A rental firm lends training aircraft to drone flying schools and needs a folding six-rotor training drone for pilot licence courses. Students fly it in turns all day, land it hard on wet grass and pack it in a hurry. It comes back muddy and goes out again next morning. One instructor must unfold it alone without tools. The firm's own staff must be able to change a damaged blade, motor or leg with hex keys.

Students must be able to tell nose from tail at 30 m. Some lessons are flown with ballast, so that the drone handles like a loaded working craft. The firm already owns the battery packs and chargers, and they stay.

The maker is a plastics moulder with a small metal shop. Its moulds draw side cores only along two directions at right angles. Assembly is by hand at benches.

| Need | Target or limit |
|---|---|
| Volume | 1,000 a year |
| Factory cost, with battery | at most 1,800 dollars |
| Between opposite rotors | 1,400 mm |
| Take-off mass (licence class) | at most 25 kg |
| Ballast | 10 kg; block up to 250 x 250 x 250 mm, carried underneath |
| Hover without ballast | 25 min |
| Full thrust at 25 kg | at least 2.5 times the weight |
| Packed, blades on (van bay) | 1,100 x 950 x 650 mm |
| Unfolding | one person, no tools, 3 min |
| Landing at 25 kg | 2 g on one side |
| Standing on a slope | 20 degrees |
| Weather | showers, dust, wet grass |
| Battery, given | 12 cells, 44.4 V, 16 Ah, 400 A for 10 s, 190 x 78 x 110 mm, 4 kg, QS10 plug |

**Design reasoning**

**What the lessons ask of the craft**

1. *Thrust.* At 25 kg each rotor holds 25 x 9.81 / 6 = 41 N. I size for 120 N a rotor for some seconds: 6 x 120 / 245 = 2.9 times the weight. At the rotor's radius of 700 mm, this peak also sizes the arms.

2. *Propeller.* Neighbouring rotors stand 700 mm apart. A 640 mm propeller leaves 60 mm between the tips. A smaller one would need more power for the same lift, and the battery is given.

3. *Landing.* 2 g on one skid is 490 N, or 245 N for each of its two legs.

**Getting 2 m of rotors into a van bay**

4. *Fold sideways.* Plug-off arms would open six power connectors at every packing and leave loose parts with the hirer. Arms that fold down would hang their pods about 480 - 379 - 37 = 64 mm above the grass. So each arm turns about a vertical pivot, 321 mm out and 21 mm beside the tube's axis, through 111 degrees. The pods then lie on a circle of 434 mm radius. The blades fold back along the arms, and a clip on each hinge snaps over the neighbour's tube.

5. *Keep thrust off the pivot.* At the hinge thrust makes 120 N x 379 mm = 45 N m. On the pivot bolt alone, that is 1.3 kN at each ear, about 100 MPa of bearing on the 2.7 mm that the nut's pocket leaves of the lower ear. That is too much for wet nylon over years of hire. Instead the tube lies between a half-round trough and a strap, and a ribbed sleeve screws over both. Its two 12-degree cones close them on the tube. With 5 mm pitch it comes free in about four turns by hand.

6. *Two tube materials.* The inner arm is aluminium, 27 mm square with a 3 mm wall, which takes M3 threads directly. The outer arm is 30 x 27 mm carbon tube at 69 g; aluminium of that size would weigh about 120 g. Carbon is bought only where its mass is swung.

**One frame for six arms**

7. *A moulded body.* Stacked carbon plates would need spacers, clamps for every arm and much drilling. At 1,000 a year and this cost aim, one PA6-GF30 moulding wins. Its pockets open up and down. Side cores can reach only two of the six arm sockets, so all are cored from above and milled through their hoops.

8. *Rain cover.* An ASA canopy squeezes a foam gasket from 3 to 2 mm. The power board hangs in the central well, closed by a sheet plate below. The battery leads' lugs stand in its two grommets, two barrels in each. Plain 20 mm bores would leave 226 mm² open round each pair, so the grommets are split and close on the barrels.

**Pods that survive wet grass**

9. *Controller beside its motor.* In the body, the controllers would heat a closed room and send three phase leads through every hinge. In the pod, only two power leads and a signal lead pass. The housing is aluminium, die-cast in A380, because it carries the motor and sheds the controller's heat through a 1 mm pad.

10. *Direct drive.* Torque follows thrust: 3.5 N m at 120 N gives 3.5 x 41 / 120 = 1.2 N m in hover at 25 kg, against 1.6 lasting. At 180 rpm/V the pack gives 7,990 rpm unloaded, for a limit of 6,000. No reducer is needed. The shaft runs in two sealed 6900 bearings, 15.5 mm apart between centres.

11. *Water.* The winding is air-cooled and open, so it is varnished and its floor has two drains. O-rings under the motor and in the cover, and silicone sleeves round the phase pins, close the controller's room.

12. *Blades.* They are moulded PA6-GF30 on bronze bushes, each turning on a 6 mm dowel. At 6,000 rpm a blade pulls an estimated 1,750 N: 1,750 / (6 x 10) = 29 MPa on the bush. A milled bridge holds the dowels' upper ends. Two screws free both blades.

13. *Nose and tail.* The two nose pods have red lamps, the other four green. The skid caps are red in front and black behind. A green status lamp sits in the tail.

**Skids for hard landings**

14. *Stance.* The skids are 496 mm apart and 500 mm long over their caps. Even with the centre of mass up at the arms' height, tipping takes atan(248 / 480) = 27 degrees.

15. *Tubes.* A leg is 18 x 1.5 mm. Without help from the tray it sees 245 N x 141 mm = 35 N m at its socket, or 117 MPa. The skid is 16 x 1.5 mm and stands on its caps: 245 N x 167 mm = 41 N m, about 185 MPa. Both are sawn 6061-T6, with 240 MPa yield. Bent gear in one piece would be dearer to replace.

16. *Tray.* It is 2.5 mm sheet with two bent lips, clamped to the legs 282 mm up. At full thrust with ballast, the skin of the bends might reach 250 MPa in 1.9 mm sheet, against 193 yield. In bending, that falls with the square of the thickness: 250 x (1.9 / 2.5)² = 144 MPa, a quarter below yield. The thicker sheet adds 74 g; a battery pad of foam instead of solid rubber and root collars of 4 mm instead of 13 save 26 + 52 = 78 g. About 278 mm stays clear for ballast.

**Power through a folding arm**

17. All six drives at peak draw 330 A. Pack and plug hold 400 A for 10 s, but the plug bears only 180 A lasting. The flight controller therefore throttles to 150 A after 5 s. Each arm has its own fuse.

18. Folding draws 21 mm x 1.94 rad = 41 mm of harness. It lies coiled in both tubes with 60 mm to spare, gripped at each end by a split grommet. There are no hoses.

**Making**

- Moulded PA6-GF30: body, hinge halves, sleeves, pod covers, blades, leg sockets, tees, clamps and plug brackets. They need draft, even walls and holes drilled in jigs where slides can't reach.
- Die-cast, then machined: pod housings.
- Turned or milled: stator posts, bells, shafts, hubs and bridges, whose fits set the balance.
- Sawn and drilled: inner arms, legs and skids. Laser-cut: tray, deck and belly plate, which need no dies of their own.
- Bought: motor stators and magnets, bearings, carbon tube, connectors, avionics and battery.

**Assembly and service**

1. Build each motor on its post, screw it into the housing, add the controller and close the cover.
2. Fit power board, battery leads and belly plate from below, then close the split grommets round the lugs.
3. Fit legs, brackets, clamps, tees and skids.
4. Screw in the inner arms and hinges, bolt on the outer arms, thread the harnesses and clamp the pods.
5. Fit tray, deck, avionics and canopy, then the battery. Test the motors without blades, unplug the battery, then fit the propellers.

A pod leaves its tube by three screws; its power lead unplugs under the deck, its signal lead above it.

**Check against the brief**

| Target | Verdict |
|---|---|
| 1,400 mm diagonal | met: 2 x 700 mm |
| 25 kg with 10 kg ballast | 24 kg from an estimated 14 kg; to be weighed |
| Ballast block | room met, 278 mm high; it needs its own straps through the tray's free slots, and packing to spare the alarm leads under the tray |
| 25 min | 710 Wh x 0.8 / 1,360 W = 25 min, with nothing in hand on an estimated draw; to be tested, and mass to be cut if it falls short |
| 2.5 times weight | 2.8 from an estimated 113 N a rotor at the 6,000 rpm limit; to be tested |
| Packed size | met: 942 x 839 x 555 mm in a bay of 1,100 x 950 x 650 mm |
| Unfolding in 3 min, no tools | no tools needed; whether one person does it in 3 min is to be tested |
| 2 g landing | on both caps of a skid, leg and skid tubes hold, at 117 and 185 MPa against 240; on one cap they don't (see below); mouldings and their inserts to be tested |
| 20 degree slope | no tipping up to 27; grip on wet grass to be tested |
| Showers, dust, wet grass; nose seen at 30 m | to be tested |
| Hex-key repairs | met for blades, for motors as whole pods, and for legs; a free locknut at a leg's foot would need a spanner, so the skid tee holds its nuts in hexagonal pockets, as the clamps do |
| 1,800 dollars | not costed; moulded frame, little carbon and sawn gear serve it, but parts, tooling and labour must be summed before release |
| 1,000 a year | processes chosen for it; mould cycles and bench hours are still to be worked out |
| Battery | met: the 190 mm pack lies between lips 195 mm apart, and the sockets are QS10 |

Weak spots, none of them closed yet:

- With ballast, hover lasts only about 11 min (16 Ah x 0.8 / 70 A). The firm must say whether that fills a lesson.
- Landing 2 g on a single cap puts about 360 MPa in the skid and bends it. It also overloads the leg beside that cap, which takes up to 490 x 277 / 110 = 1.2 kN. Both are cheap sawn tubes, but they need a larger section before release, unless the firm will take bent tubes after such a landing; its answer isn't in yet.
- The 144 MPa in the tray's bends is an estimate. As battery and ballast hang on the tray in flight, it is to be tested.
- Each arm needs its neighbour folded 60 degrees out of the way, so the arms come in together and hirers must be shown how.
- There is no stop button. Motors stop on disarm, and the battery plug isolates. If they also stopped on a lost signal, up to 24 kg would drop on the field, so the flight controller is set to land the craft then and to stop the motors only on the ground. The firm has still to agree to this.

design.py (build123d, millimetres) builds the pieces and their assembly, and ends with product, the parts list, where each made piece names the folder of its shop programs. Its other words: bodies: what moves as one, the first standing still; joins: how the copies of a body hold; joints: a tree, each at 0 in the pose drawn; stops: copies that meet at the end of a range; cables: drawn only; order: each copy with the way it comes from, and how far; show: about six seconds of the product at work; carries: the load of its use; yearly: how many are made in a year; spec: the ratings, loads, sizes and flows of such a product; drives: what moves each axis; tools: tool points with their payload; balances: it walks, flies, swims or balances. Part 1 of 4:

FILE: design.py
"""Folding six-rotor training drone, 1400 mm between opposite rotors. The nose is at +y, the tail lamp at -y."""

import functools
import itertools
import math

from build123d import *


# ---------------------------------------------------------------- layout
ARM_Z = 480  # arm axes above the floor
ARM_COUNT = 6
ARM_STEP = 360 / ARM_COUNT
ROTOR_R = 700
HINGE_R = 321
FOLD = 111  # all arms fold anticlockwise, seen from above
DRAFT = 1  # on walls
RIB_DRAFT = 0.6  # on ribs, posts and bores
CORE_DRAFT = 0.55  # on long cores
WALL = 2.5
LEAD_IN, BREAK = 0.5, 0.3
SLIP, PLUG_GRIP = 0.04, 0.04  # off a spigot's diameter, and on a plug's
BOND = 0.15  # the glue line round a moulding
GATE_FLAT = 0.5  # sinks a gate's vestige where another piece passes close by
M3_CLEAR, M3_TAP, M5_CLEAR = 3.4, 2.5, 5.5
INSERT_D, INSERT_L = 4, 5  # M3 heat-set insert
NUT_POCKET, NUT_H = 5.7, 2.4  # the hexagon of an ISO 10511 M3
SHEET = 1.52
BOARD, BOARD_HOLE = 1.6, 3.2
CORD, SEAL_DEPTH = 1, 0.8  # the O-rings' cord and the depth of their grooves

# ---------------------------------------------------------------- body (z from the plane of the arms)
FACE_R = 142  # the six faces that the arms leave
SIDE_FACE, SLANT_FACE, NOSE_FACE, TAIL_FACE = 26, 30, 29, 37  # how far those faces reach beside an arm
WAIST = (116, 49)
BODY_TOP, BODY_KNEE, BODY_BOTTOM, BODY_BEVEL = 22, -26, -37, 20
INNER_WALL = 2
RIB = 1.4
RIBS_ALONG, RIB_OUTER = (-13, 0, 13), 27
RIB_RING, RIBS_ACROSS, RIB_END = 80, (95, 110), 101
WELL = 58  # half the width of the six-sided wiring well
LEAD_WAY, SOCKET_LEAD_IN = 18, 1  # an XT60 passes the way into the well
SOCKET_STOCK = 0.5  # the mould draws no side core at 60 degrees, so the sockets are cored from above and milled through
SOCKET_HOOPS, HOOP_W = (68, 80, 95, 110), 4  # they close each socket over the tube and back the ribs against the cutter
ROOT_SCREWS, ROOT_SEAT = (80, 110), 18.5
SCREW_WELL, SCREW_WELL_WALL = 6.4, 1.5
POST_D = 8
CANOPY_SCREW_R = 133
DECK_SCREW_R = 72
BELLY_SCREWS = [(67, 0), (0, 72), (-67, 0), (0, -72)]
CORNER_ANGLES = (30, 150, 210, 330)
PDB_Z, PDB_SCREW_R, PDB_LUG_D, PDB_LUG_H, PDB_PILOT = -26.4, 58, 6.5, 10, 2.3
SLOT_W, SLOT_PITCH, SLOT_FROM, SLOT_TO = 4, 5.8, 124.5, 137.5  # coring slots under each arm
GRILLE_W, GRILLE_PITCH, GRILLE_COUNT, GRILLE_DEPTH = 5, 6.8, 10, 1.2
GRILLE_TOPS = {90: -23, 270: -15}
LAMP_TOP_W, LAMP_FOOT_W, LAMP_H, LAMP_OUT, LAMP_LAP, LAMP_WALL = 26, 19, 21, 4, 1.5, 1.5
RADIO_WAY, RADIO_WAY_D = (-88, -21.3), 5
BAY_X, BAY_W, BAY_Z = 70, 41, -24  # recess for a leg socket
FOOT_POST_H, FOOT_TIE = 9, (78, 43.5)

# ---------------------------------------------------------------- canopy
GASKET_W, GASKET_T, GASKET_GAP = 4, 3, 2  # foam, squeezed by a third when the canopy's bosses seat
CANOPY_WALL, SKIRT_DRAFT, STEP_DRAFT = 2, 2, 25
WING_DOME, REAR_DOME, FRONT_DOME, SPINE_DOME = (480, 54), (330, 64), (300, 70), (275, 75)  # radius, crown
TIER_FOOT, TIER_TOP = 30, 78
SHOULDER_PLAN = [(55, -160), (92, -52), (110, -35), (112, 27), (92, 160)]  # right half, at the foot
BROW_PLAN = [(30, -5), (86, -78), (135, -78), (135, 175)]
BROW_FACET = [(62, -9, 63), (101, -29, 47), (102, 27, 51)]
SPINE_PLAN = [(37, -150), (67, 0), (44, 150)]
CANOPY_BOSS_H, CANOPY_BOSS_D, CANOPY_SPOT, CANOPY_HOLE = 4, 8.2, 6.6, 4  # hole and spot leave room for the shrinkage of canopy and body
CANOPY_SEATS = [34, 37.5, 37.5, 34, 34.5, 34.5]  # screw seats, arm by arm

# ---------------------------------------------------------------- arms
INNER_W, INNER_CORNER = 27, 9
INNER_T = 3  # one diameter of thread for the M3 screws, of which only the chamfer stands inside
INNER_FROM, INNER_TO = 61, 313  # both ends lie in sockets
TUBE_PLAY = 0.1  # a side
COLLAR_D, COLLAR_L, COLLAR_GRIP, COLLAR_RIBS, COLLAR_RIB_STEP = 43, 4, 0.3, 19, 9
TUBE_D, TUBE_BORE = 30, 27
HARNESS_D = 9  # an arm's three leads in their braided sleeve
BUNG_L, BUNG_FLANGE, BUNG_FLANGE_T, BUNG_FITTED = 5, 29.5, 2, 1.6  # grips the harness at each end; in the pod the tube squeezes its flange

# hinge (x from the pivot's station)
PIVOT_Y, PIVOT_HOLE, PIVOT_CORED = 21, 5.1, 4.5
PIVOT_NUT_SUNK, M5_NUT_POCKET = 1, 8.2
SOCKET_FROM, HINGE_WALL = -59, 3  # the peak thrust prises the socket with 1100 N, to 44 MPa
SOCKET_STRAIGHT = 39  # the rest of the bore opens by 0.1 for the mould, and closes on the tube under thrust
BAND_L, BAND_H = 6, 1  # round the socket's mouth, where the tube prises
HINGE_SCREWS = (-41, -18)
HINGE_PLUG_D, HINGE_PLUG_H, HINGE_PAD_D, HINGE_PAD_H = 11, 2, 7.5, 1.5
FLANGE_FACE, FLANGE_BACK, FLANGE_H, FLANGE_SIDE = 12, -14, 19, -19
EAR_Y, EAR_R, EAR_GAP = 30, 7, 15.3
FAN_R, FAN_CELLS, FAN_RIB, FAN_FLOOR = (6.6, 17), ((152, 186), (186, 218), (218, 250), (250, 284)), 1.4, 1.8
KNUCKLE_R, KNUCKLE_NOSE, KNUCKLE_GROOVES, KNUCKLE_GROOVE_W, KNUCKLE_CORE = 6.5, 6, (-10, -3.4, 3.4, 10), 3.6, 4.4
TUBE_END, END_RING, PLUG_L = 6, 2.8, 20  # the plug that is bonded in the outer tube
TUBE_PIN, TUBE_PIN_X = (3, 6), 20  # through strap, tube and plug, under the sleeve: it holds the tube and sets the rotor upright
PASSAGE, PLUG_WAY = 25, 22
PASSAGE_MOUTH, PLUG_MOUTH = 27, 25  # countersunk where the harness bends round the fold
SHELL_R, SHELL_END, STRAP_EDGE = 17.8, 55, 10
SEAM_Y, SEAM_GAP = 5, 0.1  # the strap butts on the trough's flanks, so that the trough cannot twist away under thrust
CONE_L, CONE_ANGLE, TIP_LEAD_IN = 3, 12, 1  # the sleeve's two cones draw trough and strap shut on the tube, at their tips and at their roots
ROOT_CONE_X, ROOT_CONE_R, CONE_TAKE_UP, MOUTH_R = 17.5, 19.4, 1, 21.1  # the small end of the sleeve's first cone, and its lead-in
THREAD_PITCH, THREAD_START, THREAD_TURNS = 5, 18.5, 4
THREAD_R, THREAD_ROOT, THREAD_CREST = 19.1, 2.4, 1.6
TROUGH_ARC, STRAP_ARC = 70, 45
SLEEVE_FROM = FLANGE_FACE + 1  # the rim stands clear, so that the cones seat first
SLEEVE_L, SLEEVE_RIM, SLEEVE_D, SLEEVE_NECK = 49, 44.4, 43.2, 38.5
SLEEVE_RIM_L, SLEEVE_GRIP_L, SLEEVE_CONE_L, SLEEVE_LIP = 3, 33, 41, 3.5
SLEEVE_FLUTES, FLUTE_W, FLUTE_DEPTH = 30, 2.2, 1
SLEEVE_BORE, SLEEVE_END_BORE = 36, 30.4
GROOVE_R, GROOVE_FLOOR, GROOVE_ANGLE, GROOVE_L = 19.35, 1.8, 30, 26  # the sleeve's thread
RUN_OUT, RUN_OUT_D = 7.5, 38.8
SLEEVE_TRAVEL = 55
CLIP_AT, CLIP_T, CLIP_EAR, CLIP_H, CLIP_WAIST = (6, -31), 10, 12, 17, 12
CLIP_JAW, CLIP_THROAT, CLIP_TIP, CLIP_HOLE = 5, 27, 13, 4.3  # one through bolt sets its friction
CLIP_CELL, CLIP_CELL_PITCH, CLIP_CELLS, CLIP_CELL_DEPTH, CLIP_RIM = 4.6, 6, (10, 7), 3.5, 1.5
CLIP_SWING = FOLD + 90 - ARM_STEP

# ---------------------------------------------------------------- motor pod (from the rotor axis, at the arm's axis)
POD_D, POD_BOTTOM, POD_TOP, POD_DRAFT, POD_INSIDE_DRAFT = 74.4, -16, 16.5, 1, 2.5
POD_ROOM, DECK_UNDER, DECK_TOP = 68.6, 8, 11
DRAIN_D, DRAIN_Z, DRAIN_ANGLES = 3, 12, (153, 207)  # from the floor under the winding, beside the neck
NECK_D, NECK_END, NECK_STOP, NECK_BORE = 35, -91, -40, 30.05
CLAMP_SCREWS, CLAMP_Z, CLAMP_W, CLAMP_FOOT, CLAMP_END, SLIT, SLIT_END = (-84, -68), -21, 14, -25.5, -5, 2.5, -56
NECK_SCREW, NECK_SEAT = -66, 19
COVER_SCREW_R, COVER_SCREW_ANGLES, COVER_BOSS, COVER_THREAD, COVER_DRILLED = 31.5, (50, 130, 230, 310), 6.5, 7.5, 9.5
COVER_RIM, COVER_DEPTH, COVER_WALL, COVER_FOOT_R = 2.5, 11, 2, 29
COVER_FLAT = (-27, 3, 17)  # from x, to x, half width
COVER_SEAL, COVER_GROOVE_W, COVER_ROOM = 69, 1.4, 66.8  # O-ring in the cover's rim
LENS_X, LENS_L, LENS_W, LENS_H, LENS_WALL = 26, 10, 22, 8.5, 1.2
LAMP_BOARD, LAMP_LED, LAMP_PITCH = (21, 22, 1.6), (3.5, 2.8, 0.8), 6  # three coloured LEDs, right behind the lens
ESC_D, ESC_Z, ESC_SCREW_R, ESC_SCREW_ANGLES, ESC_NOTCH = 65, 5, 28, (26, 154, 270), 9.5
ESC_THREAD, ESC_DRILLED, ESC_BOSS_TOP = 5.2, 6.2, 13.3  # blind, so that the deck stays tight
ESC_POWER, ESC_SIGNAL, ESC_LAMP, ESC_WIRE_HOLE = [(-25.5, 4.4), (-25.5, -4.4)], (-25.5, -12.5), (25.5, -12.5), 3
FET_COLUMNS, FET_PAIR, FET_ROWS = (-13, 0, 13), 5.9, (3.7, 11.6)  # a half bridge of four MOSFETs in each column
GAP_PAD, GAP_PAD_Y = (39, 16, 1), sum(FET_ROWS) / 2  # behind all twelve
PEDESTAL_Z, PEDESTAL_D = ESC_Z + 0.8, 29  # the casting comes down to the pad and squeezes it by a fifth
PEDESTAL_CORNER = 3  # cut off, clear of the processor's capacitor on the controller's back
PHASE_R, PHASE_ANGLES, PHASE_HOLE = 27.5, (70, 90, 110), 5
PHASE_PIN, PHASE_SOCKET_D, PHASE_SOCKET_L = 3.5, 5, 7  # the controller plugs on to the winding's three pins
POST_SPIGOT, POST_FLANGE, POST_SEAT, POST_SPIGOT_Z, REGISTER_Z = 25, 44, 30, 8.5, 7.5  # the register is blind
POST_SEAL, POST_GROOVE_W = 39, 1.6  # O-ring under the post, round its screws
MOTOR_SCREW_R, MOTOR_SCREW_WELL = 17, 6.4
STATOR_PIN = (2, 10)  # clocks the stator on its post and takes its torque
STATOR_PIN_Z = DECK_TOP + 2  # its hole is blind, so that no water passes the post's seal through the hollow pin
STATOR_D, STATOR_Z, STATOR_H, STATOR_YOKE, SLOTS, END_TURN = 62, 18, 15, 44, 24, 2.3
MAGNETS, MAGNET_T, AIR_GAP = 28, 3, 0.5
BELL_D, BELL_TOP, BELL_LID, BELL_SLIT, BELL_EDGE = 73, 39, 2, 2, 0.8
BELL_SPIGOT, BELL_SHOULDER, BELL_RECESS, BELL_WEB, BELL_NOSE = 1.7, 70.6, (34, 65), 3, 13.5
BELL_RELIEF, BELL_RELIEF_FROM = 0.5, 16  # lifts the hub's underside clear of the stator's stack
FAN_SLOTS, FAN_SLOT_W, FAN_SLOT_FROM = 12, 9.6, 23  # the lid's underside is a fan: air comes in over the housing's rim, rises through the winding and leaves by the slit
BEARING_BORE, BEARING_D, BEARING_W, BEARING_SHOULDER = 10, 22, 6, 19.6  # 6900
BEARING_Z = (11, 26.5)
SHAFT_SEAT, SHAFT_HEAD, SHAFT_HEAD_H, SHAFT_TIP = 11, 13, 2, 8
BEARING_TIGHT, JOURNAL_PLAY, SEAT_TIGHT = 0.01, 0.008, 0.03  # M7 round the bearings, g5 to slide in them, pressed in the bell
SPACER_BORE, SPACER_D = 10.1, 13  # between the inner rings
SHIM, CIRCLIP_T, CIRCLIP_GROOVE, CIRCLIP_SLOT = 0.5, 1, 9.6, 1.1  # DIN 471 for 10; the shim is picked to take up the end play
CAN_BORE, CAN_TOP = STATOR_D + 2 * (AIR_GAP + MAGNET_T), BELL_TOP - BELL_LID - BELL_SLIT

# ---------------------------------------------------------------- propeller (z from the top of the bell)
PROP_D, PROP_PITCH = 640, 224
HUB_DISC, HUB_DISC_H, HUB_BEAM, HUB_PAD, HUB_PAD_H = 33, 3, 10, 20, 5.5
HUB_SCREW, BRIDGE_SCREW, BLADE_PIVOT = 9, 18.5, 32
HUB_BLEND, BRIDGE_BLEND, HUB_EYE = 4, 6, 6
HUB_REGISTER = SHAFT_HEAD_H + 0.2  # depth of the pocket for the shaft's head
HUB_PIN, HUB_PIN_L, HUB_PIN_HOLE = 6, 20, 5.98  # a hardened dowel, pressed in the hub and held by the bridge
TOWER_GAP, TOWER_THREAD, TOWER_DRILLED = 0.3, 9, 10.5
BRIDGE_T, BRIDGE_END, BRIDGE_EDGE = 4, 19, 0.8
CHEEK_W, CHEEK_X, CHEEK_T = 17, 22, 2  # a lower shelf beside each neck of the bridge
BRIDGE_POCKET, POCKET_DEPTH = 6.04, 2.7
BLADE_WASHER, ROOT_D, ROOT_T, ROOT_L, BLADE_LAND = 0.5, 20, 10, 10, 0.8
NECK_LANDS = (ROOT_T, 6.8, 3.6, 1.2)  # the height of both edges in the first rows, where the root's full section blends into the aerofoil
FLUTE, FLUTE_SKIN = [(7, 1.5), (75, 1.5), (75, 11), (2.5, 6.5)], 4.5  # two flutes core root and neck out from below, and run out where the blade is as thin as their skin
FLUTE_CORNER, FLUTE_FILLET = 1.6, 1.2
BUSH_BORE, BUSH_D = 6.04, 8  # moulded into the root
BLADE_WASHER_D = (6.1, 16)
WAVE_BORE, WAVE_D, WAVE_FITTED, WAVE_FREE = 6.4, 12, 1, 1.8  # under each root: it keeps the blade's friction, and thrust seats the blade on the bridge
TOWER_H = HUB_PAD_H + WAVE_FITTED + ROOT_T + 2 * BLADE_WASHER
BLADE_STOW = 93
BLADE_ROWS = [  # from the pivot, chord, leading edge, thickness, rise, share of the full pitch
    (ROOT_L, ROOT_D, ROOT_D / 2, ROOT_T, 0, 0), (20, 23, 11, ROOT_T, 0, 0.22), (30, 31, 13, 9.2, 0.4, 0.6), (44, 42, 16, 7, 1.2, 0.88),
    (62, 46, 17, 4.8, 1.8, 1), (90, 44, 17, 3.4, 2.2, 1), (130, 39, 16, 2.8, 2.6, 1), (175, 33, 14, 2.3, 3.2, 1),
    (220, 27, 12, 1.8, 4, 1), (258, 20, 8, 1.4, 4.8, 1), (PROP_D / 2 - BLADE_PIVOT, 12, 2, 1.1, 5.5, 1)]
AEROFOIL = [(0.04, 0.45), (0.14, 0.82), (0.33, 1), (0.58, 0.8), (0.82, 0.38)]  # share of the chord, share of the thickness
CAMBER = 0.035

# ---------------------------------------------------------------- landing gear (s along a leg, from the skid's axis)
SKID_X, SKID_D, SKID_L, GEAR_T = 248, 16, 488, 1.5
CAP_D, CAP_L, CAP_END, CAP_GRIP = 26, 55, 6, 0.4
CAP_GROOVES = (5, 9, 13, 39, 43, 47)  # from the mouth
SKID_Z = CAP_D / 2
LEG_Y, LEG_D, LEG_SPLAY, LEG_FROM, LEG_L = 55, 18, 19.5, 11, 450
FIT_PLAY, COLLAR_OUT = 0.2, 23.4
TEE_D, TEE_L, TEE_H, TEE_BOLT, TEE_PAD, TEE_SEAT, TUBE_HOLE = 21, 26, 42, 31, 8, 12.5, 3.2
TEE_NUT_PAD = 10  # round the pocket of each locknut
LEG_SOCKET_S, LEG_SOCKET_SCREWS = 424, (430, 443)
LEG_SOCKET_CORE = 14
FOOT_X, FOOT_Y, FOOT_T, FOOT_EDGE = (76, 100), 15, 4, 4.5
LUG_SCREW, LUG_OUT, LUG_W, LUG_END, LUG_SLIT = 14.8, 19.5, 12, 5, 2
TRAY_CLAMP_SCREWS, TRAY_BOSS, TRAY_BOSS_H, TRAY_WEB = (299, 312), 13, 14, 4
TRAY_RIB_W, TRAY_RIB_T = 11, 3  # across the web, from the boss's floor and roof to the collar
TRAY_NUT_Z, TRAY_NUT_SLOT = 3, (M5_NUT_POCKET, 6.5)  # for ISO 7040 M5
BRACKET_RINGS, BRACKET_RING_W, BRACKET_T, BRACKET_IN = (353, 390), 9, 3, -35
MAIN_X, MAIN_W, MAIN_L, MAIN_SCREW, MAIN_PITCH = -23.5, 16, 34, 22, 17  # the battery's plug and socket, 10 mm contacts
MAIN_FLANGE, MAIN_CUPS, MAIN_NOSE, MAIN_PLUG_H = 4, 10, 11, 18  # the socket's flange lies on the leads' side of the bracket
MAIN_S = sum(BRACKET_RINGS) / 2
MAIN_LEAD = 7  # 10 mm2 in silicone

# ---------------------------------------------------------------- tray, battery and avionics
TRAY_Z, TRAY_HALF, TRAY_LIP_W, TRAY_LIP_H, TRAY_BEND, TRAY_CORNER = 282.4, 100, 182, 15, 3, 3
TRAY_PLAN = [(102, 94.4), (102, 80), (138, 66), (138, 42), (120, 34)]  # one quarter
TRAY_RELIEF, TRAY_RELIEF_EDGE = 3.5, 0.8  # radii of the bend relief at each end of a lip and of its outer corner
TRAY_SCREW_X = 128
TRAY_SLOTS, TRAY_SLOT_W, TRAY_SLOT_L = (50, 58.5, 67, 75.5, 85), 4.5, 26
CHEVRONS, CHEVRON_X, CHEVRON_L, CHEVRON_ANGLE = (-26, -13, 13, 26), 22, 36, 30
BATTERY = (78, 190, 110)
BATTERY_PAD, PAD_CORNER = (70, 180, 2), 6
TRAY_T = 2.5
TRAY_TOP = TRAY_Z + TRAY_T
STRAP_W, STRAP_T = 20, 1.5
DECK_PLAN = [(42, -92), (71, -44), (71, 44), (28, 102)]  # right half
DECK_WAY_R, DECK_WAY_D, DECK_WAY_BORE, DECK_WAY_LIP = 48, 12, 8, 2  # a signal plug passes
BELLY_PLAN = [(10, -81), (71, -36), (71, 36), (10, 81)]  # right half
GROMMET_Y, GROMMET_HOLE, GROMMET_LIP = 16, 25, 2  # plus passes the front one, minus the rear one
PDB_HALF, XT60_R, XT60_PITCH, PDB_TAP_Y = 56.5, 36, 7.2, -46
XT60_BODY, XT60_H, XT60_PLUG_H, XT60_HOLE = (8.2, 15.6), 15, 7, 4.5
TERMINAL_X, TERMINAL_D, TERMINAL_H, TERMINAL_HOLE, TERMINAL_PROUD = 14, 12, 5, 9, 1  # M6; its collar stands through the board, so that the lug is clamped on brass
RING_D, RING_T, RING_REACH, RING_BARREL = 11, 2, 10, (7.5, 14)  # the leads' right-angle lugs
FC_SIZE, GNSS_AT, GNSS_D, GNSS_H = (40, 54, 18), (0, 74), 50, 14
FC_ROW, FC_PITCH, FC_SOCKET, SIGNAL_PLUG_H = 21, 4, (2.8, 8, 4), 14  # two rows of servo sockets
FC_OUTPUTS = [(14, FC_ROW), (6, FC_ROW), (-6, FC_ROW), (-14, FC_ROW), (-6, -FC_ROW), (6, -FC_ROW)]  # arm by arm
INNER_COIL, OUTER_COIL = (120, 150, 5.5, 2), (365, 265, 8.5, 3)  # from, length, radius, turns: the harness is 60 mm longer than its way, and a fold draws 41
PMU_AT, PMU_SIZE, RECEIVER_AT, RECEIVER_SIZE = (-19, -74), (30, 26, 12), (19, -74), (26, 26, 9)
RADIO_X, RADIO_SIZE, WHIP_X, WHIP_L = -203, (42, 22, 13), -251, 135
ALARM_X, ALARM_SIZE = 112, (14, 36, 9)

BASE = (Align.CENTER, Align.CENTER, Align.MIN)
HANG = (Align.CENTER, Align.CENTER, Align.MAX)
FAR = 400


# ================================================================ helpers
def tan(degrees):
    return math.tan(math.radians(degrees))


def polar(radius, angle, across=0):
    c, s = math.cos(math.radians(angle)), math.sin(math.radians(angle))
    return (radius * c - across * s, radius * s + across * c)


def both_sides(half):
    """A whole outline, anticlockwise, from its right half listed tail first."""
    return [*half, *((-x, y) for x, y in reversed(half))]


def inset(points, by):
    """An anticlockwise outline moved inward, with mitred corners."""
    moved = []
    for before, here, after in zip(points[-1:] + points, points, points[1:] + points[:1]):
        a, b = (Vector(*here) - Vector(*before)).normalized(), (Vector(*after) - Vector(*here)).normalized()
        way = Vector(-a.Y - b.Y, a.X + b.X) / (1 + a.dot(b))
        moved.append((here[0] + by * way.X, here[1] + by * way.Y))
    return moved


def faceted(points, *levels):
    """A flat-faced solid through an outline at levels (z, inset), lowest first."""
    rings = [[Vector(x, y, z) for x, y in inset(points, by)] for z, by in levels]
    sides = [[low[i - 1], low[i], high[i], high[i - 1]] for low, high in zip(rings, rings[1:]) for i in range(len(points))]
    return Solid(Shell([Face(Wire.make_polygon(corners)) for corners in (rings[0][::-1], *sides, rings[-1])])).fix()


def drafted(points, start, end, angle=DRAFT):
    """An outline drawn from z = start to z = end, narrowing as it goes."""
    return faceted(points, *sorted([(start, 0), (end, abs(end - start) * tan(angle))]))


def oblong(x0, x1, y0, y1):
    return [(x0, y0), (x1, y0), (x1, y1), (x0, y1)]


def gate_flat(r):
    """The cut that sinks a gate into the -x side of a round of that radius, drafted both ways from z = 0."""
    lean = -r * tan(DRAFT)
    return faceted(oblong(-2 * r, GATE_FLAT - r, -r, r), (-r, lean), (0, 0), (r, lean))


def hexagon(half):
    return [polar(half / math.cos(math.radians(30)), 30 + 60 * k) for k in range(6)]


def post(d, start, end, angle=RIB_DRAFT):
    """A round post from z = start to z = end, d across at its end and wider at its start."""
    root = d / 2 + abs(end - start) * tan(angle)
    return Solid.make_cone(root, d / 2, abs(end - start), Plane((0, 0, start), (1, 0, 0), (0, 0, end - start)))


def cored(d, start, end):
    """A core pin from z = start to z = end, d across at its start."""
    return post(d - 2 * abs(end - start) * tan(RIB_DRAFT), start, end)


def insert_hole(mouth, floor):
    """The seat of an M3 insert, and the cored hole behind it."""
    seat = mouth + math.copysign(INSERT_L + 0.5, floor - mouth)
    return pin(INSERT_D, (0, 0, mouth), (0, 0, seat)) + cored(INSERT_D - 0.3, seat, floor)


def pin(d, start, end):
    """A plain round from one point to another."""
    way = Vector(*end) - Vector(*start)
    return Solid.make_cylinder(d / 2, way.length, Plane(start, z_dir=way))


def turned(points, axis=Axis.Z):
    """A section revolved: (radius, z) about z, or (x, radius) about x."""
    with BuildPart() as part:
        with BuildSketch(Plane.XZ):
            Polygon(*points, align=None)
        revolve(axis=axis)
    return part.part


def tube_bar(start, end, grow=0):
    """The inner arm's section, grown all round, from x = start to x = end."""
    with BuildPart() as bar:
        with BuildSketch(Plane.YZ.offset(start)):
            RectangleRounded(INNER_W + 2 * grow, INNER_W + 2 * grow, INNER_CORNER + grow)
        extrude(amount=end - start)
    return bar.part


def tube_taper(*stations):
    """The inner arm's section through stations (x, grown by)."""
    with BuildPart() as taper:
        for x, grow in stations:
            with BuildSketch(Plane.YZ.offset(x)):
                RectangleRounded(INNER_W + 2 * grow, INNER_W + 2 * grow, INNER_CORNER + grow)
        loft(ruled=True)
    return taper.part


def socket_hump(start, end, grow, down_to=0):
    """The upper half of a socket's outside, with drafted flanks that run on down to down_to."""
    half = INNER_W / 2 + grow
    with BuildPart() as hump:
        with BuildSketch(Plane.YZ.offset(start)) as section:
            foot = half + (half - down_to) * tan(DRAFT)
            Polygon((-foot, down_to), (foot, down_to), (half, half), (-half, half), align=None)
            fillet(section.vertices().group_by(Axis.Y)[-1], INNER_CORNER + grow)
        extrude(amount=end - start)
    return hump.part


def thread_section(inner, outer, wide, narrow, middle, angle):
    """A thread's trapezium in the plane through the z axis at that angle."""
    x, y = polar(1, angle)
    corners = [(inner, -wide), (outer, -narrow), (outer, narrow), (inner, wide)]
    return Face(Wire.make_polygon([(r * x, r * y, middle + w / 2) for r, w in corners]))


def thread_arc(inner, outer, wide, narrow, start, sweep_by):
    """A piece of the lock thread about x; angles count from +y, where the first turn lies at THREAD_START."""
    middle = THREAD_START + THREAD_PITCH * start / 360
    path = Edge.make_helix(THREAD_PITCH, THREAD_PITCH * sweep_by / 360, inner, center=(0, 0, middle)).rotate(Axis.Z, start)
    return Plane.YZ * Solid.sweep(thread_section(inner, outer, wide, narrow, middle, start), path, is_frenet=True)


def thread_ribs(middle, half_arc, first):
    sunk = 0.5
    flare = (THREAD_ROOT - THREAD_CREST) / (THREAD_R - SHELL_R) * sunk
    rib = thread_arc(SHELL_R - sunk, THREAD_R, THREAD_ROOT + flare, THREAD_CREST, middle - half_arc, 2 * half_arc)
    return [Pos(THREAD_PITCH * turn, 0, 0) * rib for turn in range(first, first + THREAD_TURNS)]


ARM_ANGLES = [ARM_STEP * k for k in range(ARM_COUNT)]
PLAN = both_sides([polar(FACE_R, -60, -TAIL_FACE), polar(FACE_R, -60, SLANT_FACE), (WAIST[0], -WAIST[1]), (FACE_R, -SIDE_FACE),
                   (FACE_R, SIDE_FACE), WAIST, polar(FACE_R, 60, -SLANT_FACE), polar(FACE_R, 60, NOSE_FACE)])
END_WALLS = {90: polar(FACE_R, 60, NOSE_FACE)[1], 270: polar(FACE_R, 60, TAIL_FACE)[1]}
LEG_CORNERS = [(1, -1), (1, 1), (-1, 1), (-1, -1)]
FOOT_SCREWS = [(sx * x, sy * LEG_Y + dy) for sx, sy in LEG_CORNERS for x in FOOT_X for dy in (-FOOT_Y, FOOT_Y)]
DECK_SCREWS = [polar(DECK_SCREW_R, a) for a in CORNER_ANGLES]
DECK_WAYS = [*(polar(DECK_WAY_R, a) for a in ARM_ANGLES), (0, PDB_TAP_Y)]
PDB_SCREWS = [polar(PDB_SCREW_R, a) for a in CORNER_ANGLES]
TERMINALS = [(sx * TERMINAL_X, sy * GROMMET_Y) for sx, sy in LEG_CORNERS]
TAIL_LAMP = Pos(0, -END_WALLS[270], BODY_TOP) * Rot(90 + DRAFT, 0, 0)  # on the tail wall, z outward


# ================================================================ body
def rib(a, b, tip, root):
    """A drafted rib between two points of the plan, RIB thick at z = tip."""
    way = Vector(*b) - Vector(*a)
    half = RIB / 2 + abs(tip - root) * tan(RIB_DRAFT)
    section = Face(Wire.make_polygon([(0, -RIB / 2, tip), (0, RIB / 2, tip), (0, half, root), (0, -half, root)]))
    return Pos(*a) * Rot(0, 0, math.degrees(math.atan2(way.Y, way.X))) * Solid.extrude(section, (way.length, 0, 0))


def rib_grid(tip, root):
    ring = hexagon(RIB_RING)
    rim = FACE_R - BODY_BEVEL - INNER_WALL / 2
    lines = [(ring[k - 1], ring[k]) for k in range(6)]
    for a in ARM_ANGLES:
        lines += [(polar(WELL, a, y), polar(FACE_R, a, y)) for y in RIBS_ALONG]
        reach = RIBS_ACROSS[-1 if a % 180 else 0] + RIB / 2
        lines += [(polar(RIB_RING, a, y), polar(reach, a, y)) for y in (-RIB_OUTER, RIB_OUTER)]
        lines += [(polar(r, a, -RIB_OUTER), polar(r, a, RIB_OUTER)) for r in RIBS_ACROSS]
    lines += [(polar(WELL, a), polar(FACE_R, a)) for a in CORNER_ANGLES]
    for a, wall in END_WALLS.items():
        half = RIB_END * tan(30) - RIB_OUTER / math.cos(math.radians(30))
        lines += [(polar(WELL, a), polar(wall - FACE_R + rim, a)), (polar(RIB_END, a, -half), polar(RIB_END, a, half))]
    return [rib(a, b, tip, root) for a, b in lines]


def leg_bays(grow=0):
    outlines = [oblong(*sorted((sx * (BAY_X - grow), sx * FAR)), sy * LEG_Y - BAY_W / 2 - grow, sy * LEG_Y + BAY_W / 2 + grow) for sx, sy in LEG_CORNERS]
    return [drafted(o, BODY_BOTTOM - 1, BAY_Z + grow) for o in outlines]


def body_skin():
    return faceted(PLAN, (BODY_BOTTOM, BODY_BEVEL), (BODY_KNEE, (BODY_TOP - BODY_KNEE) * tan(DRAFT)), (BODY_TOP, 0))


@functools.cache
def body_upper_room():
    """The pockets that open upward: over the web, and down between the inner and the outer wall."""
    top, lean = BODY_TOP + 1, (BODY_TOP - BODY_KNEE) * tan(DRAFT)
    with BuildPart() as room:
        add(faceted(PLAN, (BODY_BOTTOM + WALL, BODY_BEVEL + WALL / 2), (BODY_KNEE + WALL / 2, WALL + lean), (top, WALL)))
        wall_foot = drafted(inset(PLAN, BODY_BEVEL - (top - BODY_BOTTOM) * tan(RIB_DRAFT)), BODY_BOTTOM, top + 1, RIB_DRAFT)
        wall_inside = lambda floor: drafted(inset(PLAN, BODY_BEVEL + INNER_WALL), top + 2, floor, RIB_DRAFT)
        add(wall_foot - wall_inside(WALL / 2), mode=Mode.SUBTRACT)
        trough = Rot(180, 0, 0) * socket_hump(WELL, FACE_R, TUBE_PLAY - SOCKET_STOCK, -top)
        add([Rot(0, 0, a) * trough & wall_inside(-INNER_W) for a in ARM_ANGLES])
        hoops = [drafted(oblong(r - HOOP_W / 2, r + HOOP_W / 2, -INNER_W, INNER_W), -INNER_W, top, RIB_DRAFT) for r in SOCKET_HOOPS]
        with PolarLocations(0, ARM_COUNT):
            add(socket_hump(WELL, FACE_R, TUBE_PLAY + WALL, BODY_BOTTOM) - list((trough - hoops).solids()), mode=Mode.SUBTRACT)
        add(drafted(hexagon(WELL + WALL + 1.2), -INNER_W, top + 1, RIB_DRAFT), mode=Mode.SUBTRACT)
        add(leg_bays(WALL), mode=Mode.SUBTRACT)
        add(rib_grid(top + 1, BODY_BOTTOM), mode=Mode.SUBTRACT)
    return room.part


def body_lower_room():
    """The pockets that open downward, and the slots that core out the wall under each socket."""
    bottom = BODY_BOTTOM - 1
    with BuildPart() as room:
        add(drafted(inset(PLAN, BODY_BEVEL + INNER_WALL - 0.5), bottom, -WALL / 2, RIB_DRAFT))
        add(drafted(hexagon(WELL + WALL + 0.5), 0, bottom - 1, RIB_DRAFT), mode=Mode.SUBTRACT)
        add(rib_grid(bottom - 1, 0), mode=Mode.SUBTRACT)
        slots = [drafted(oblong(SLOT_FROM, SLOT_TO, y - SLOT_W / 2, y + SLOT_W / 2), bottom, -INNER_CORNER, RIB_DRAFT) for y in (SLOT_PITCH * n for n in range(-2, 3))]
        add([Rot(0, 0, a) * slot for a in ARM_ANGLES for slot in slots])
        with PolarLocations(0, ARM_COUNT):
            add(Rot(180, 0, 0) * socket_hump(WELL, FACE_R, TUBE_PLAY + WALL), mode=Mode.SUBTRACT)
    return room.part


def body_well():
    """The wiring well through the middle, waisted at the power board's seat."""
    return faceted(hexagon(WELL), (BODY_BOTTOM - 1, (BODY_BOTTOM - 1 - PDB_Z) * tan(DRAFT)), (PDB_Z, 0), (BODY_TOP + 1, (PDB_Z - BODY_TOP - 1) * tan(RIB_DRAFT)))


def body_socket():
    """One arm socket's bore, with the shoulder that the tube stops on and the wire way behind it."""
    with BuildPart() as bore:
        add(tube_bar(INNER_FROM, FACE_R - SOCKET_LEAD_IN, TUBE_PLAY))
        add(tube_taper((FACE_R - SOCKET_LEAD_IN, TUBE_PLAY), (FACE_R + SOCKET_LEAD_IN, TUBE_PLAY + 2 * SOCKET_LEAD_IN)))
        add(pin(LEAD_WAY, (WELL - 1, 0, 0), (INNER_FROM, 0, 0)))
    return bore.part


def lamp_outline(less=0):
    return inset([(-LAMP_FOOT_W / 2, -LAMP_H), (LAMP_FOOT_W / 2, -LAMP_H), (LAMP_TOP_W / 2, 0), (-LAMP_TOP_W / 2, 0)], less)


def lamp_notch(less, top):
    """The outline of the lamp's notch in the tail wall, open at the top."""
    a, b, c, d = lamp_outline(less)
    flare = (c[0] - b[0]) / (c[1] - b[1]) * (top - c[1])
    return [a, b, (c[0] + flare, top), (d[0] - flare, top)]


@functools.cache
def body_moulding():
    lean = (BODY_TOP - BODY_KNEE) * tan(DRAFT)
    socket_top = INNER_W / 2 + TUBE_PLAY + WALL / 2
    well_d = SCREW_WELL + 2 * SCREW_WELL_WALL
    with BuildPart() as body:
        add(body_skin())
        add(leg_bays(), mode=Mode.SUBTRACT)
        add(body_upper_room(), mode=Mode.SUBTRACT)
        add(body_lower_room(), mode=Mode.SUBTRACT)
        add(body_well(), mode=Mode.SUBTRACT)
        # posts for the inserts, wells for the arm screws, lugs for the power board
        canopy_posts = [(polar(CANOPY_SCREW_R, a), seat - CANOPY_BOSS_H) for a, seat in zip(ARM_ANGLES, CANOPY_SEATS)]
        root_screws = [polar(r, a) for a in ARM_ANGLES for r in ROOT_SCREWS]
        belly_posts = [(p, -socket_top if p[0] else 0) for p in BELLY_SCREWS]
        hung_feet, low_feet = ([p for p in FOOT_SCREWS if abs(p[0]) == x] for x in FOOT_X)
        add([Pos(*p) * post(POST_D, -socket_top, top) for p, top in canopy_posts]
            + [Pos(*p) * post(POST_D, 0, BODY_TOP) for p in DECK_SCREWS]
            + [Pos(*p) * post(POST_D, root, BODY_BOTTOM) for p, root in belly_posts]
            + [Pos(*p) * post(POST_D, 0, BAY_Z) for p in hung_feet] + [Pos(*p) * post(POST_D, BAY_Z, BAY_Z + FOOT_POST_H) for p in low_feet]
            + [Pos(sx * FOOT_TIE[0], sy * FOOT_TIE[1]) * post(INSERT_D, 0, BAY_Z) for sx, sy in LEG_CORNERS]
            + [Pos(*p) * post(well_d, -socket_top, end) for p in root_screws for end in (BODY_TOP, BODY_BOTTOM)]
            + [Pos(*p) * post(PDB_LUG_D, PDB_Z, PDB_Z + PDB_LUG_H) for p in PDB_SCREWS])
        add([Rot(0, 0, a) * drafted(oblong(PDB_SCREW_R + PDB_PILOT, hexagon(WELL + 1)[1][1], -WALL / 2, WALL / 2), PDB_Z, PDB_Z + PDB_LUG_H) for a in CORNER_ANGLES])
        add([Pos(*p) * post(SCREW_WELL, end, way * ROOT_SEAT) for p in root_screws for way, end in ((1, BODY_TOP + 1), (-1, BODY_BOTTOM - 1))], mode=Mode.SUBTRACT)
        add([Pos(*p) * cored(M3_CLEAR + 0.1, way * ROOT_SEAT, 0) for p in root_screws for way in (1, -1)]
            + [Pos(*p) * (insert_hole(top, 0) + cored(M3_CLEAR, -ROOT_SEAT, 0)) for p, top in canopy_posts]
            + [Pos(*p) * insert_hole(BODY_TOP, WALL / 2) for p in DECK_SCREWS]
            + [Pos(*p) * insert_hole(BODY_BOTTOM, root - WALL / 2) for p, root in belly_posts]
            + [Pos(*p) * insert_hole(BAY_Z, -WALL) for p in hung_feet] + [Pos(*p) * insert_hole(BAY_Z, BAY_Z + FOOT_POST_H - 2) for p in low_feet]
            + [pin(PDB_PILOT, (*p, PDB_Z), (*p, PDB_Z + PDB_LUG_H)) for p in PDB_SCREWS]
            + [pin(RADIO_WAY_D, (*RADIO_WAY, -WALL), (*RADIO_WAY, WALL))], mode=Mode.SUBTRACT)
        # flutes at nose and tail, and the tail lamp's notch
        across = [GRILLE_PITCH * (n - (GRILLE_COUNT - 1) / 2) for n in range(GRILLE_COUNT)]
        add([Rot(0, 0, a) * drafted(oblong(END_WALLS[a] - lean - GRILLE_DEPTH, FAR, y - GRILLE_W / 2, y + GRILLE_W / 2), BODY_KNEE - WALL, top)
             for a, top in GRILLE_TOPS.items() for y in across], mode=Mode.SUBTRACT)
        with BuildSketch(Plane(TAIL_LAMP)):
            Polygon(*lamp_notch(LAMP_LAP, 1), align=None)
        extrude(amount=WALL + 0.5, both=True, mode=Mode.SUBTRACT)
    return body.part


@functools.cache
def make_body():
    with BuildPart() as body:
        add(body_moulding())
        with PolarLocations(0, ARM_COUNT):
            add(body_socket(), mode=Mode.SUBTRACT)
    return body.part


def dome(size, wall):
    radius, crown = size
    return Pos(0, 0, crown - radius) * Rot(90, 0, 0) * Solid.make_sphere(radius - wall)


def canopy_form(wall=0):
    """The canopy as a solid: wings, shoulders, brow and spine. With a wall, the room under it."""
    side = wall / math.cos(math.radians(STEP_DRAFT))
    foot = TIER_FOOT - 10
    lean = lambda z: side + (z - TIER_FOOT) * tan(STEP_DRAFT)
    tier = lambda half: faceted(both_sides(half), (foot, lean(foot)), (TIER_TOP - 6, lean(TIER_TOP - 6)))
    a, b, c = (Vector(*p) for p in BROW_FACET)
    up = (b - a).cross(c - a).normalized()
    with BuildPart() as brow:
        add(dome(FRONT_DOME, wall) & tier(BROW_PLAN))
        for sx in (1, -1):
            at = a - up * wall
            split(bisect_by=Plane((sx * at.X, at.Y, at.Z), z_dir=(sx * up.X, up.Y, up.Z)), keep=Keep.BOTTOM)
    with BuildPart() as spine:
        for z in (foot, TIER_TOP):
            right = [(x - lean(z), y) for x, y in SPINE_PLAN]
            left = [(-x, y) for x, y in reversed(right)]
            with BuildSketch(Plane.XY.offset(z)):
                with BuildLine():
                    ThreePointArc(*right)
                    Line(right[-1], left[0])
                    ThreePointArc(*left)
                    Line(left[-1], right[0])
                make_face()
        loft(ruled=True)
        add(dome(SPINE_DOME, wall), mode=Mode.INTERSECT)
    with BuildPart() as shoulders:
        add(dome(REAR_DOME, wall) & tier(SHOULDER_PLAN))
        add(brow.part & tier(SHOULDER_PLAN))
    skirt = drafted(inset(PLAN, wall), BODY_TOP + GASKET_GAP - bool(wall), TIER_TOP, SKIRT_DRAFT)
    with BuildPart() as form:
        add(dome(WING_DOME, wall))
        add(shoulders.part)
        add(spine.part)
        add(skirt, mode=Mode.INTERSECT)
    return form.part


def canopy_room():
    with BuildPart() as room:
        add(canopy_form(CANOPY_WALL))
        add([Pos(*polar(CANOPY_SCREW_R, a)) * post(CANOPY_BOSS_D, TIER_TOP, seat - CANOPY_BOSS_H) for a, seat in zip(ARM_ANGLES, CANOPY_SEATS)], mode=Mode.SUBTRACT)
    return room.part


@functools.cache
def make_canopy():
    with BuildPart() as canopy:
        add(canopy_form())
        add(canopy_room(), mode=Mode.SUBTRACT)
        for a, seat in zip(ARM_ANGLES, CANOPY_SEATS):
            with Locations((*polar(CANOPY_SCREW_R, a), 0)):
                add(post(CANOPY_SPOT, seat + 10, seat, SKIRT_DRAFT), mode=Mode.SUBTRACT)
                add(pin(CANOPY_HOLE, (0, 0, seat - CANOPY_BOSS_H), (0, 0, seat)), mode=Mode.SUBTRACT)
    return canopy.part


def make_gasket():
    with BuildPart() as gasket:
        with BuildSketch():
            Polygon(*PLAN, align=None)
            Polygon(*inset(PLAN, GASKET_W), align=None, mode=Mode.SUBTRACT)
        extrude(amount=GASKET_T)
    return gasket.part


def make_tail_lens():
    with BuildPart() as lens:
        add(drafted(lamp_outline(), 0, LAMP_OUT, 10))
        add(drafted(lamp_notch(LAMP_LAP + BOND, -0.3), 0, -WALL))
        add(drafted(lamp_outline(LAMP_LAP + LAMP_WALL), -WALL, LAMP_OUT - LAMP_WALL, 3), mode=Mode.SUBTRACT)
    return lens.part


def make_deck():
    with BuildPart() as deck:
        with BuildSketch() as flat:
            Polygon(*both_sides(DECK_PLAN), align=None)
            fillet(flat.vertices(), 6)
            with Locations(*DECK_SCREWS):
                Circle(M3_CLEAR / 2, mode=Mode.SUBTRACT)
            with Locations(*DECK_WAYS):
                Circle(DECK_WAY_D / 2, mode=Mode.SUBTRACT)
        extrude(amount=SHEET)
    return deck.part


def make_belly_plate():
    with BuildPart() as plate:
        with BuildSketch() as flat:
            Polygon(*both_sides(BELLY_PLAN), align=None)
            fillet(flat.vertices(), 6)
            with Locations(*BELLY_SCREWS):
                Circle(M3_CLEAR / 2, mode=Mode.SUBTRACT)
            with Locations((0, GROMMET_Y), (0, -GROMMET_Y)):
                Circle(GROMMET_HOLE / 2, mode=Mode.SUBTRACT)
        extrude(amount=SHEET)
    return plate.part


def make_power_board():
    with BuildPart() as board:
        with BuildSketch():
            Polygon(*hexagon(PDB_HALF), align=None)
            with Locations(*PDB_SCREWS):
                Circle(BOARD_HOLE / 2, mode=Mode.SUBTRACT)
            with PolarLocations(XT60_R, ARM_COUNT), GridLocations(1, XT60_PITCH, 1, 2):
                Circle(XT60_HOLE / 2, mode=Mode.SUBTRACT)
            with Locations(*TERMINALS):
                Circle(TERMINAL_HOLE / 2, mode=Mode.SUBTRACT)
        extrude(amount=BOARD)
    return board.part


# ================================================================ arms
def make_inner_tube():
    with BuildPart() as tube:
        add(tube_bar(INNER_FROM, INNER_TO))
        add(tube_bar(INNER_FROM, INNER_TO, -INNER_T), mode=Mode.SUBTRACT)
        add([pin(3, (x, 0, -INNER_W), (x, 0, INNER_W)) for x in ROOT_SCREWS], mode=Mode.SUBTRACT)  # M3
        for x in HINGE_SCREWS:
            add(pin(3, (HINGE_R + x, -INNER_W, 0), (HINGE_R + x, INNER_W, 0)), mode=Mode.SUBTRACT)
            add(pin(3, (HINGE_R + x, 0, INNER_W / 4), (HINGE_R + x, 0, INNER_W)), mode=Mode.SUBTRACT)
    return tube.part

def make_root_collar():
    with BuildPart() as collar:
        add(pin(COLLAR_D, (0, 0, 0), (COLLAR_L, 0, 0)))
        fillet(collar.edges().filter_by(GeomType.CIRCLE).sort_by(Axis.X)[-1], 2)
        with BuildSketch(Plane.YZ):
            arc = COLLAR_RIB_STEP * (COLLAR_RIBS - 1)
            with PolarLocations(COLLAR_D / 2, COLLAR_RIBS, 90 - arc / 2, arc, endpoint=True):
                Rectangle(1.8, 1.5)
        extrude(amount=COLLAR_L, mode=Mode.SUBTRACT)
        add(tube_bar(0, COLLAR_L, -COLLAR_GRIP), mode=Mode.SUBTRACT)
    return collar.part


SEAT_FLOOR = TUBE_END - END_RING - 0.2
SOCKET_OUT = INNER_W / 2 + TUBE_PLAY + HINGE_WALL
PAD_OUT = SOCKET_OUT + HINGE_PAD_H
PLUG_FACE = TUBE_END - END_RING + 0.8  # the end ring's back, round the plug's way


def hinge_seat():
    """What the fixed hinge half leaves free for the tube and the knuckle."""
    radius, floor = TUBE_D / 2 + TUBE_PLAY, SEAT_FLOOR
    with BuildPart() as seat:
        with BuildSketch(Plane.YZ.offset(floor)):
            with BuildLine():
                ThreePointArc((0, radius), (-radius, 0), (0, -radius))
                Polyline((0, -radius), (SEAM_Y + 1, -radius), (SEAM_Y + 1, -EAR_GAP), (EAR_Y + 1, -EAR_GAP), (EAR_Y + 1, EAR_GAP), (SEAM_Y + 1, EAR_GAP), (SEAM_Y + 1, radius), (0, radius))
            make_face()
        extrude(amount=SHELL_END + 1 - floor)
        with BuildSketch():
            Polygon(*oblong(-KNUCKLE_R, floor, PIVOT_Y - KNUCKLE_R - 0.3, EAR_Y + 1), align=None)
        extrude(amount=EAR_GAP, both=True)
    return seat.part


def root_cone(x):
    """The radius of the cone at the sleeve's mouth."""
    return ROOT_CONE_R + (ROOT_CONE_X - x) * tan(CONE_ANGLE)


def lock_shell(start, y_from, y_to):
    """A slice of the round that trough and strap make together, with a cone at its root and one at its chamfered tip."""
    end, tip = SHELL_END - TIP_LEAD_IN, SHELL_R - CONE_L * tan(CONE_ANGLE)
    heel, toe = FLANGE_FACE - 0.9, ROOT_CONE_X - CONE_TAKE_UP
    whole = turned([(start, 0), (SHELL_END, 0), (SHELL_END, tip - TIP_LEAD_IN), (end, tip), (end - CONE_L, SHELL_R), (toe + root_cone(toe) - SHELL_R, SHELL_R), (toe, root_cone(toe)),
                    (SLEEVE_FROM, root_cone(SLEEVE_FROM)), (heel, FLANGE_H - LEAD_IN), (heel - BREAK, SHELL_R), (start, SHELL_R)], Axis.X)
    return whole & faceted(oblong(0, FAR, y_from, y_to), (-FAR, 0), (FAR, 0))


def countersink(d, x, way):
    """A 90 degree countersink on the arm's axis, d across at x, that narrows that way."""
    return turned([(x - way, 0), (x + way * d / 2, 0), (x - way, d / 2 + 1)], Axis.X)


def hinge_bore():
    """The socket for the inner arm, with its lead-in, and the wire passage behind its shoulder."""
    shoulder, end, passage = INNER_TO - HINGE_R, SEAT_FLOOR, (PASSAGE - INNER_W) / 2
    straight = shoulder - SOCKET_STRAIGHT
    mouth = TUBE_PLAY + (straight - SOCKET_FROM - LEAD_IN) * tan(CORE_DRAFT)
    with BuildPart() as bore:
        add(tube_taper((SOCKET_FROM, mouth + LEAD_IN), (SOCKET_FROM + LEAD_IN, mouth), (straight, TUBE_PLAY)))
        add(tube_bar(straight, shoulder, TUBE_PLAY))
        add(tube_taper((shoulder, passage), (end, passage - (end - shoulder) * tan(DRAFT))))
    return bore.part


def hinge_pockets():
    """The fan of pockets in the upper ear and the coring beside it."""
    with BuildSketch() as cells:
        for start, end in FAN_CELLS:
            corners = [(0, 0), polar(2 * FAN_R[1], start), polar(2 * FAN_R[1], end)]
            with Locations((0, PIVOT_Y)):
                Polygon(*inset(corners, FAN_RIB / 2), align=None)
        with Locations((0, PIVOT_Y)):
            Circle(FAN_R[0], mode=Mode.SUBTRACT)
        Polygon(*inset(flange_plan(), 1.8), align=None, mode=Mode.INTERSECT)
        Polygon(*oblong(-FAR, FAR, PIVOT_Y - FAN_R[1], FAR), align=None, mode=Mode.INTERSECT)
        Polygon(*oblong(1.8, FLANGE_FACE - 1.8, FLANGE_SIDE + 1.8, FLANGE_SIDE / 2), align=None)
    with BuildPart() as pockets:
        for cell in cells.sketch.faces():
            extrude(Pos(0, 0, -FLANGE_H) * cell, amount=FLANGE_H - WALL / 2, taper=RIB_DRAFT, dir=(0, 0, 1))
        add(Rot(180, 0, 0) * socket_hump(FLANGE_BACK, FLANGE_FACE, TUBE_PLAY + HINGE_WALL), mode=Mode.SUBTRACT)
        add(pin(2 * SHELL_R, (0, 0, 0), (FLANGE_FACE, 0, 0)), mode=Mode.SUBTRACT)
        wall, knuckle = TUBE_END - END_RING - 2, PIVOT_Y - KNUCKLE_R - 2
        add(drafted([(wall, 0), (FAR, 0), (FAR, FAR), (-KNUCKLE_R - 2, FAR), (-KNUCKLE_R - 2, knuckle), (wall, knuckle)], 0, -EAR_GAP - FAN_FLOOR), mode=Mode.SUBTRACT)
    return pockets.part.mirror(Plane.XY)


def flange_plan():
    return [(0, FLANGE_SIDE), (FLANGE_FACE, FLANGE_SIDE), (FLANGE_FACE, EAR_Y), (FLANGE_BACK, EAR_Y), (FLANGE_BACK, 9), (0, -3)]


@functools.cache
def fixed_hinge_moulding():
    grow = TUBE_PLAY + HINGE_WALL
    cx, cy = CLIP_AT
    with BuildPart() as half:
        add(socket_hump(SOCKET_FROM, FLANGE_FACE - 1, grow))
        add(socket_hump(SOCKET_FROM, SOCKET_FROM + BAND_L, grow + BAND_H))
        add([Pos(x, 0) * post(HINGE_PAD_D, SOCKET_OUT - 2, PAD_OUT, 5) for x in HINGE_SCREWS])
        add(Pos(sum(HINGE_SCREWS) / 2, 0) * post(HINGE_PLUG_D, SOCKET_OUT - 2, SOCKET_OUT + HINGE_PLUG_H, 5))
        with BuildSketch() as flange:
            Polygon(*flange_plan(), align=None)
            fillet(flange.vertices().group_by(Axis.Y)[-1], EAR_R)
        extrude(amount=FLANGE_H, taper=RIB_DRAFT)
        # the clip's knuckle: its two flats are the clip's stops
        stop = 180 + CLIP_SWING
        with BuildSketch():
            with BuildLine():
                heel = Vector(cx, cy) + Vector(*polar(CLIP_T / 2, stop))
                toe = heel + Vector(*polar(CLIP_T / 2 + 1, stop + 90))
                Polyline(heel, toe, (FLANGE_FACE - 1, FLANGE_SIDE + 1), (cx - CLIP_T / 2, FLANGE_SIDE + 1), (cx - CLIP_T / 2, cy))
                RadiusArc((cx - CLIP_T / 2, cy), heel, -CLIP_T / 2)
            make_face()
        extrude(amount=CLIP_EAR, taper=RIB_DRAFT)
        add(hinge_pockets(), mode=Mode.SUBTRACT)
        add(drafted(oblong(cx - 3, cx + 4, cy + 4.5, FLANGE_SIDE - 1), CLIP_EAR, WALL / 2), mode=Mode.SUBTRACT)
        mirror(about=Plane.XY)
        add(lock_shell(FLANGE_FACE - 1.5, -FAR, SEAM_Y))
        add(thread_ribs(180, TROUGH_ARC, 0))
        add([Pos(x, 0) * Rot(turn, 0, 0) * post(HINGE_PAD_D, SOCKET_OUT - 2, PAD_OUT, 5) for x in HINGE_SCREWS for turn in (90, -90)])
        add(hinge_seat(), mode=Mode.SUBTRACT)
        add(hinge_bore(), mode=Mode.SUBTRACT)
        add(pin(PIVOT_HOLE, (0, PIVOT_Y, -FLANGE_H), (0, PIVOT_Y, FLANGE_H)), mode=Mode.SUBTRACT)
        add(Pos(0, PIVOT_Y) * Rot(0, 0, 30) * drafted(hexagon(M5_NUT_POCKET / 2), PIVOT_NUT_SUNK - FLANGE_H, -FLANGE_H, -DRAFT), mode=Mode.SUBTRACT)
        add([Pos(cx, cy) * post(CLIP_HOLE, z, 0) for z in (CLIP_EAR, -CLIP_EAR)], mode=Mode.SUBTRACT)
        add([pin(M3_CLEAR, (x, 0, 0), (x, 0, FLANGE_H)) for x in HINGE_SCREWS], mode=Mode.SUBTRACT)
    return half.part


def make_fixed_hinge():
    with BuildPart() as half:
        add(fixed_hinge_moulding())
        add([pin(M3_CLEAR, (x, -FLANGE_H, 0), (x, FLANGE_H, 0)) for x in HINGE_SCREWS], mode=Mode.SUBTRACT)
        add(countersink(PASSAGE_MOUTH, SEAT_FLOOR, -1), mode=Mode.SUBTRACT)
    return half.part


def plug_way():
    """The wires' way through the plug that is bonded in the outer tube."""
    return Plane.YZ * post(PLUG_WAY, TUBE_END + PLUG_L, 0, DRAFT)


def strap_bed():
    """The strap's bore, in which the outer tube is bedded in epoxy."""
    return Plane.YZ * post(TUBE_D + 2 * BOND, SHELL_END, TUBE_END, CORE_DRAFT)


def knuckle_grooves():
    """The grooves that core the knuckle out; they open to +y."""
    far = 3 * SHELL_R
    with BuildPart() as grooves:
        for z in KNUCKLE_GROOVES:
            for start, end, floor in ((-FLANGE_FACE, 0, SHELL_R), (0, FLANGE_FACE - 0.2, STRAP_EDGE + 2)):
                add(Plane.XZ * faceted(oblong(start - 1, end, z - KNUCKLE_GROOVE_W / 2, z + KNUCKLE_GROOVE_W / 2), (-far, (SHELL_R - far) * tan(RIB_DRAFT)), (-floor, (SHELL_R - floor) * tan(RIB_DRAFT))))
        with BuildSketch():
            with Locations((0, PIVOT_Y)):
                Circle(KNUCKLE_CORE)
            Polygon((-KNUCKLE_CORE - 0.4, 0), (KNUCKLE_CORE + 0.4, 0), (KNUCKLE_CORE, PIVOT_Y), (-KNUCKLE_CORE, PIVOT_Y), align=None)
        extrude(amount=EAR_GAP, both=True, mode=Mode.SUBTRACT)
        add(pin(2 * SHELL_R + BREAK, (0, 0, 0), (SHELL_END, 0, 0)), mode=Mode.SUBTRACT)
    return grooves.part


@functools.cache
def moving_hinge_moulding():
    back, front, high = TUBE_END - END_RING, FLANGE_FACE - 0.4, EAR_GAP - 0.2
    stop = 180 - FOLD  # the flat that meets the fixed half when the arm is folded
    with BuildPart() as half:
        with BuildSketch() as knuckle:
            with BuildLine():
                heel = Vector(0, PIVOT_Y) + Vector(*polar(KNUCKLE_R, stop))
                toe = heel + Vector(*polar(KNUCKLE_NOSE, stop - 90))
                Polyline((0, PIVOT_Y - KNUCKLE_R), (back, PIVOT_Y - KNUCKLE_R), (back, STRAP_EDGE), (front, STRAP_EDGE), (front, SHELL_R + 0.5), toe, heel)
                ThreePointArc(heel, (-KNUCKLE_R, PIVOT_Y), (0, PIVOT_Y - KNUCKLE_R))
            make_face()
            fillet(knuckle.vertices().sort_by_distance((back, PIVOT_Y - KNUCKLE_R, 0))[0], 0.5)
        extrude(amount=high, taper=RIB_DRAFT)
        mirror(about=Plane.XY)
        between_ears = faceted(oblong(0, FAR, STRAP_EDGE + 0.3, FAR), (-high, 0), (high, 0))
        add(lock_shell(back + 0.5, SEAM_Y + SEAM_GAP, FAR) - (faceted(oblong(0, FLANGE_FACE + 0.4, 0, FAR), (-FAR, 0), (FAR, 0)) - between_ears))
        add(knuckle_grooves(), mode=Mode.SUBTRACT)
        add(thread_ribs(0, STRAP_ARC, 1))
        add(turned([(back + 0.2, 0), (TUBE_END, 0), (TUBE_END, TUBE_D / 2), (back + 0.9, TUBE_D / 2)], Axis.X))
        add(Rot(0, 0, 90) * gate_flat(TUBE_D / 2), mode=Mode.SUBTRACT)
        add(strap_bed(), mode=Mode.SUBTRACT)
        plug, tip = TUBE_BORE / 2 - BOND, TUBE_END + PLUG_L
        add(turned([(TUBE_END, 0), (tip, 0), (tip, plug - 0.8), (tip - 1, plug - PLUG_L * tan(RIB_DRAFT)), (TUBE_END, plug)], Axis.X))  # bonded in the tube
        add(plug_way(), mode=Mode.SUBTRACT)
        add([Pos(0, PIVOT_Y) * post(PIVOT_CORED, z, 0) for z in (high, -high)], mode=Mode.SUBTRACT)
    return half.part


def make_moving_hinge():
    with BuildPart() as half:
        add(moving_hinge_moulding())
        add(pin(PIVOT_HOLE, (0, PIVOT_Y, -EAR_GAP), (0, PIVOT_Y, EAR_GAP)), mode=Mode.SUBTRACT)
        add(pin(TUBE_PIN[0], (TUBE_PIN_X, 0, 0), (TUBE_PIN_X, PIVOT_Y, 0)), mode=Mode.SUBTRACT)
        add(countersink(PLUG_MOUTH, PLUG_FACE, 1), mode=Mode.SUBTRACT)
    return half.part
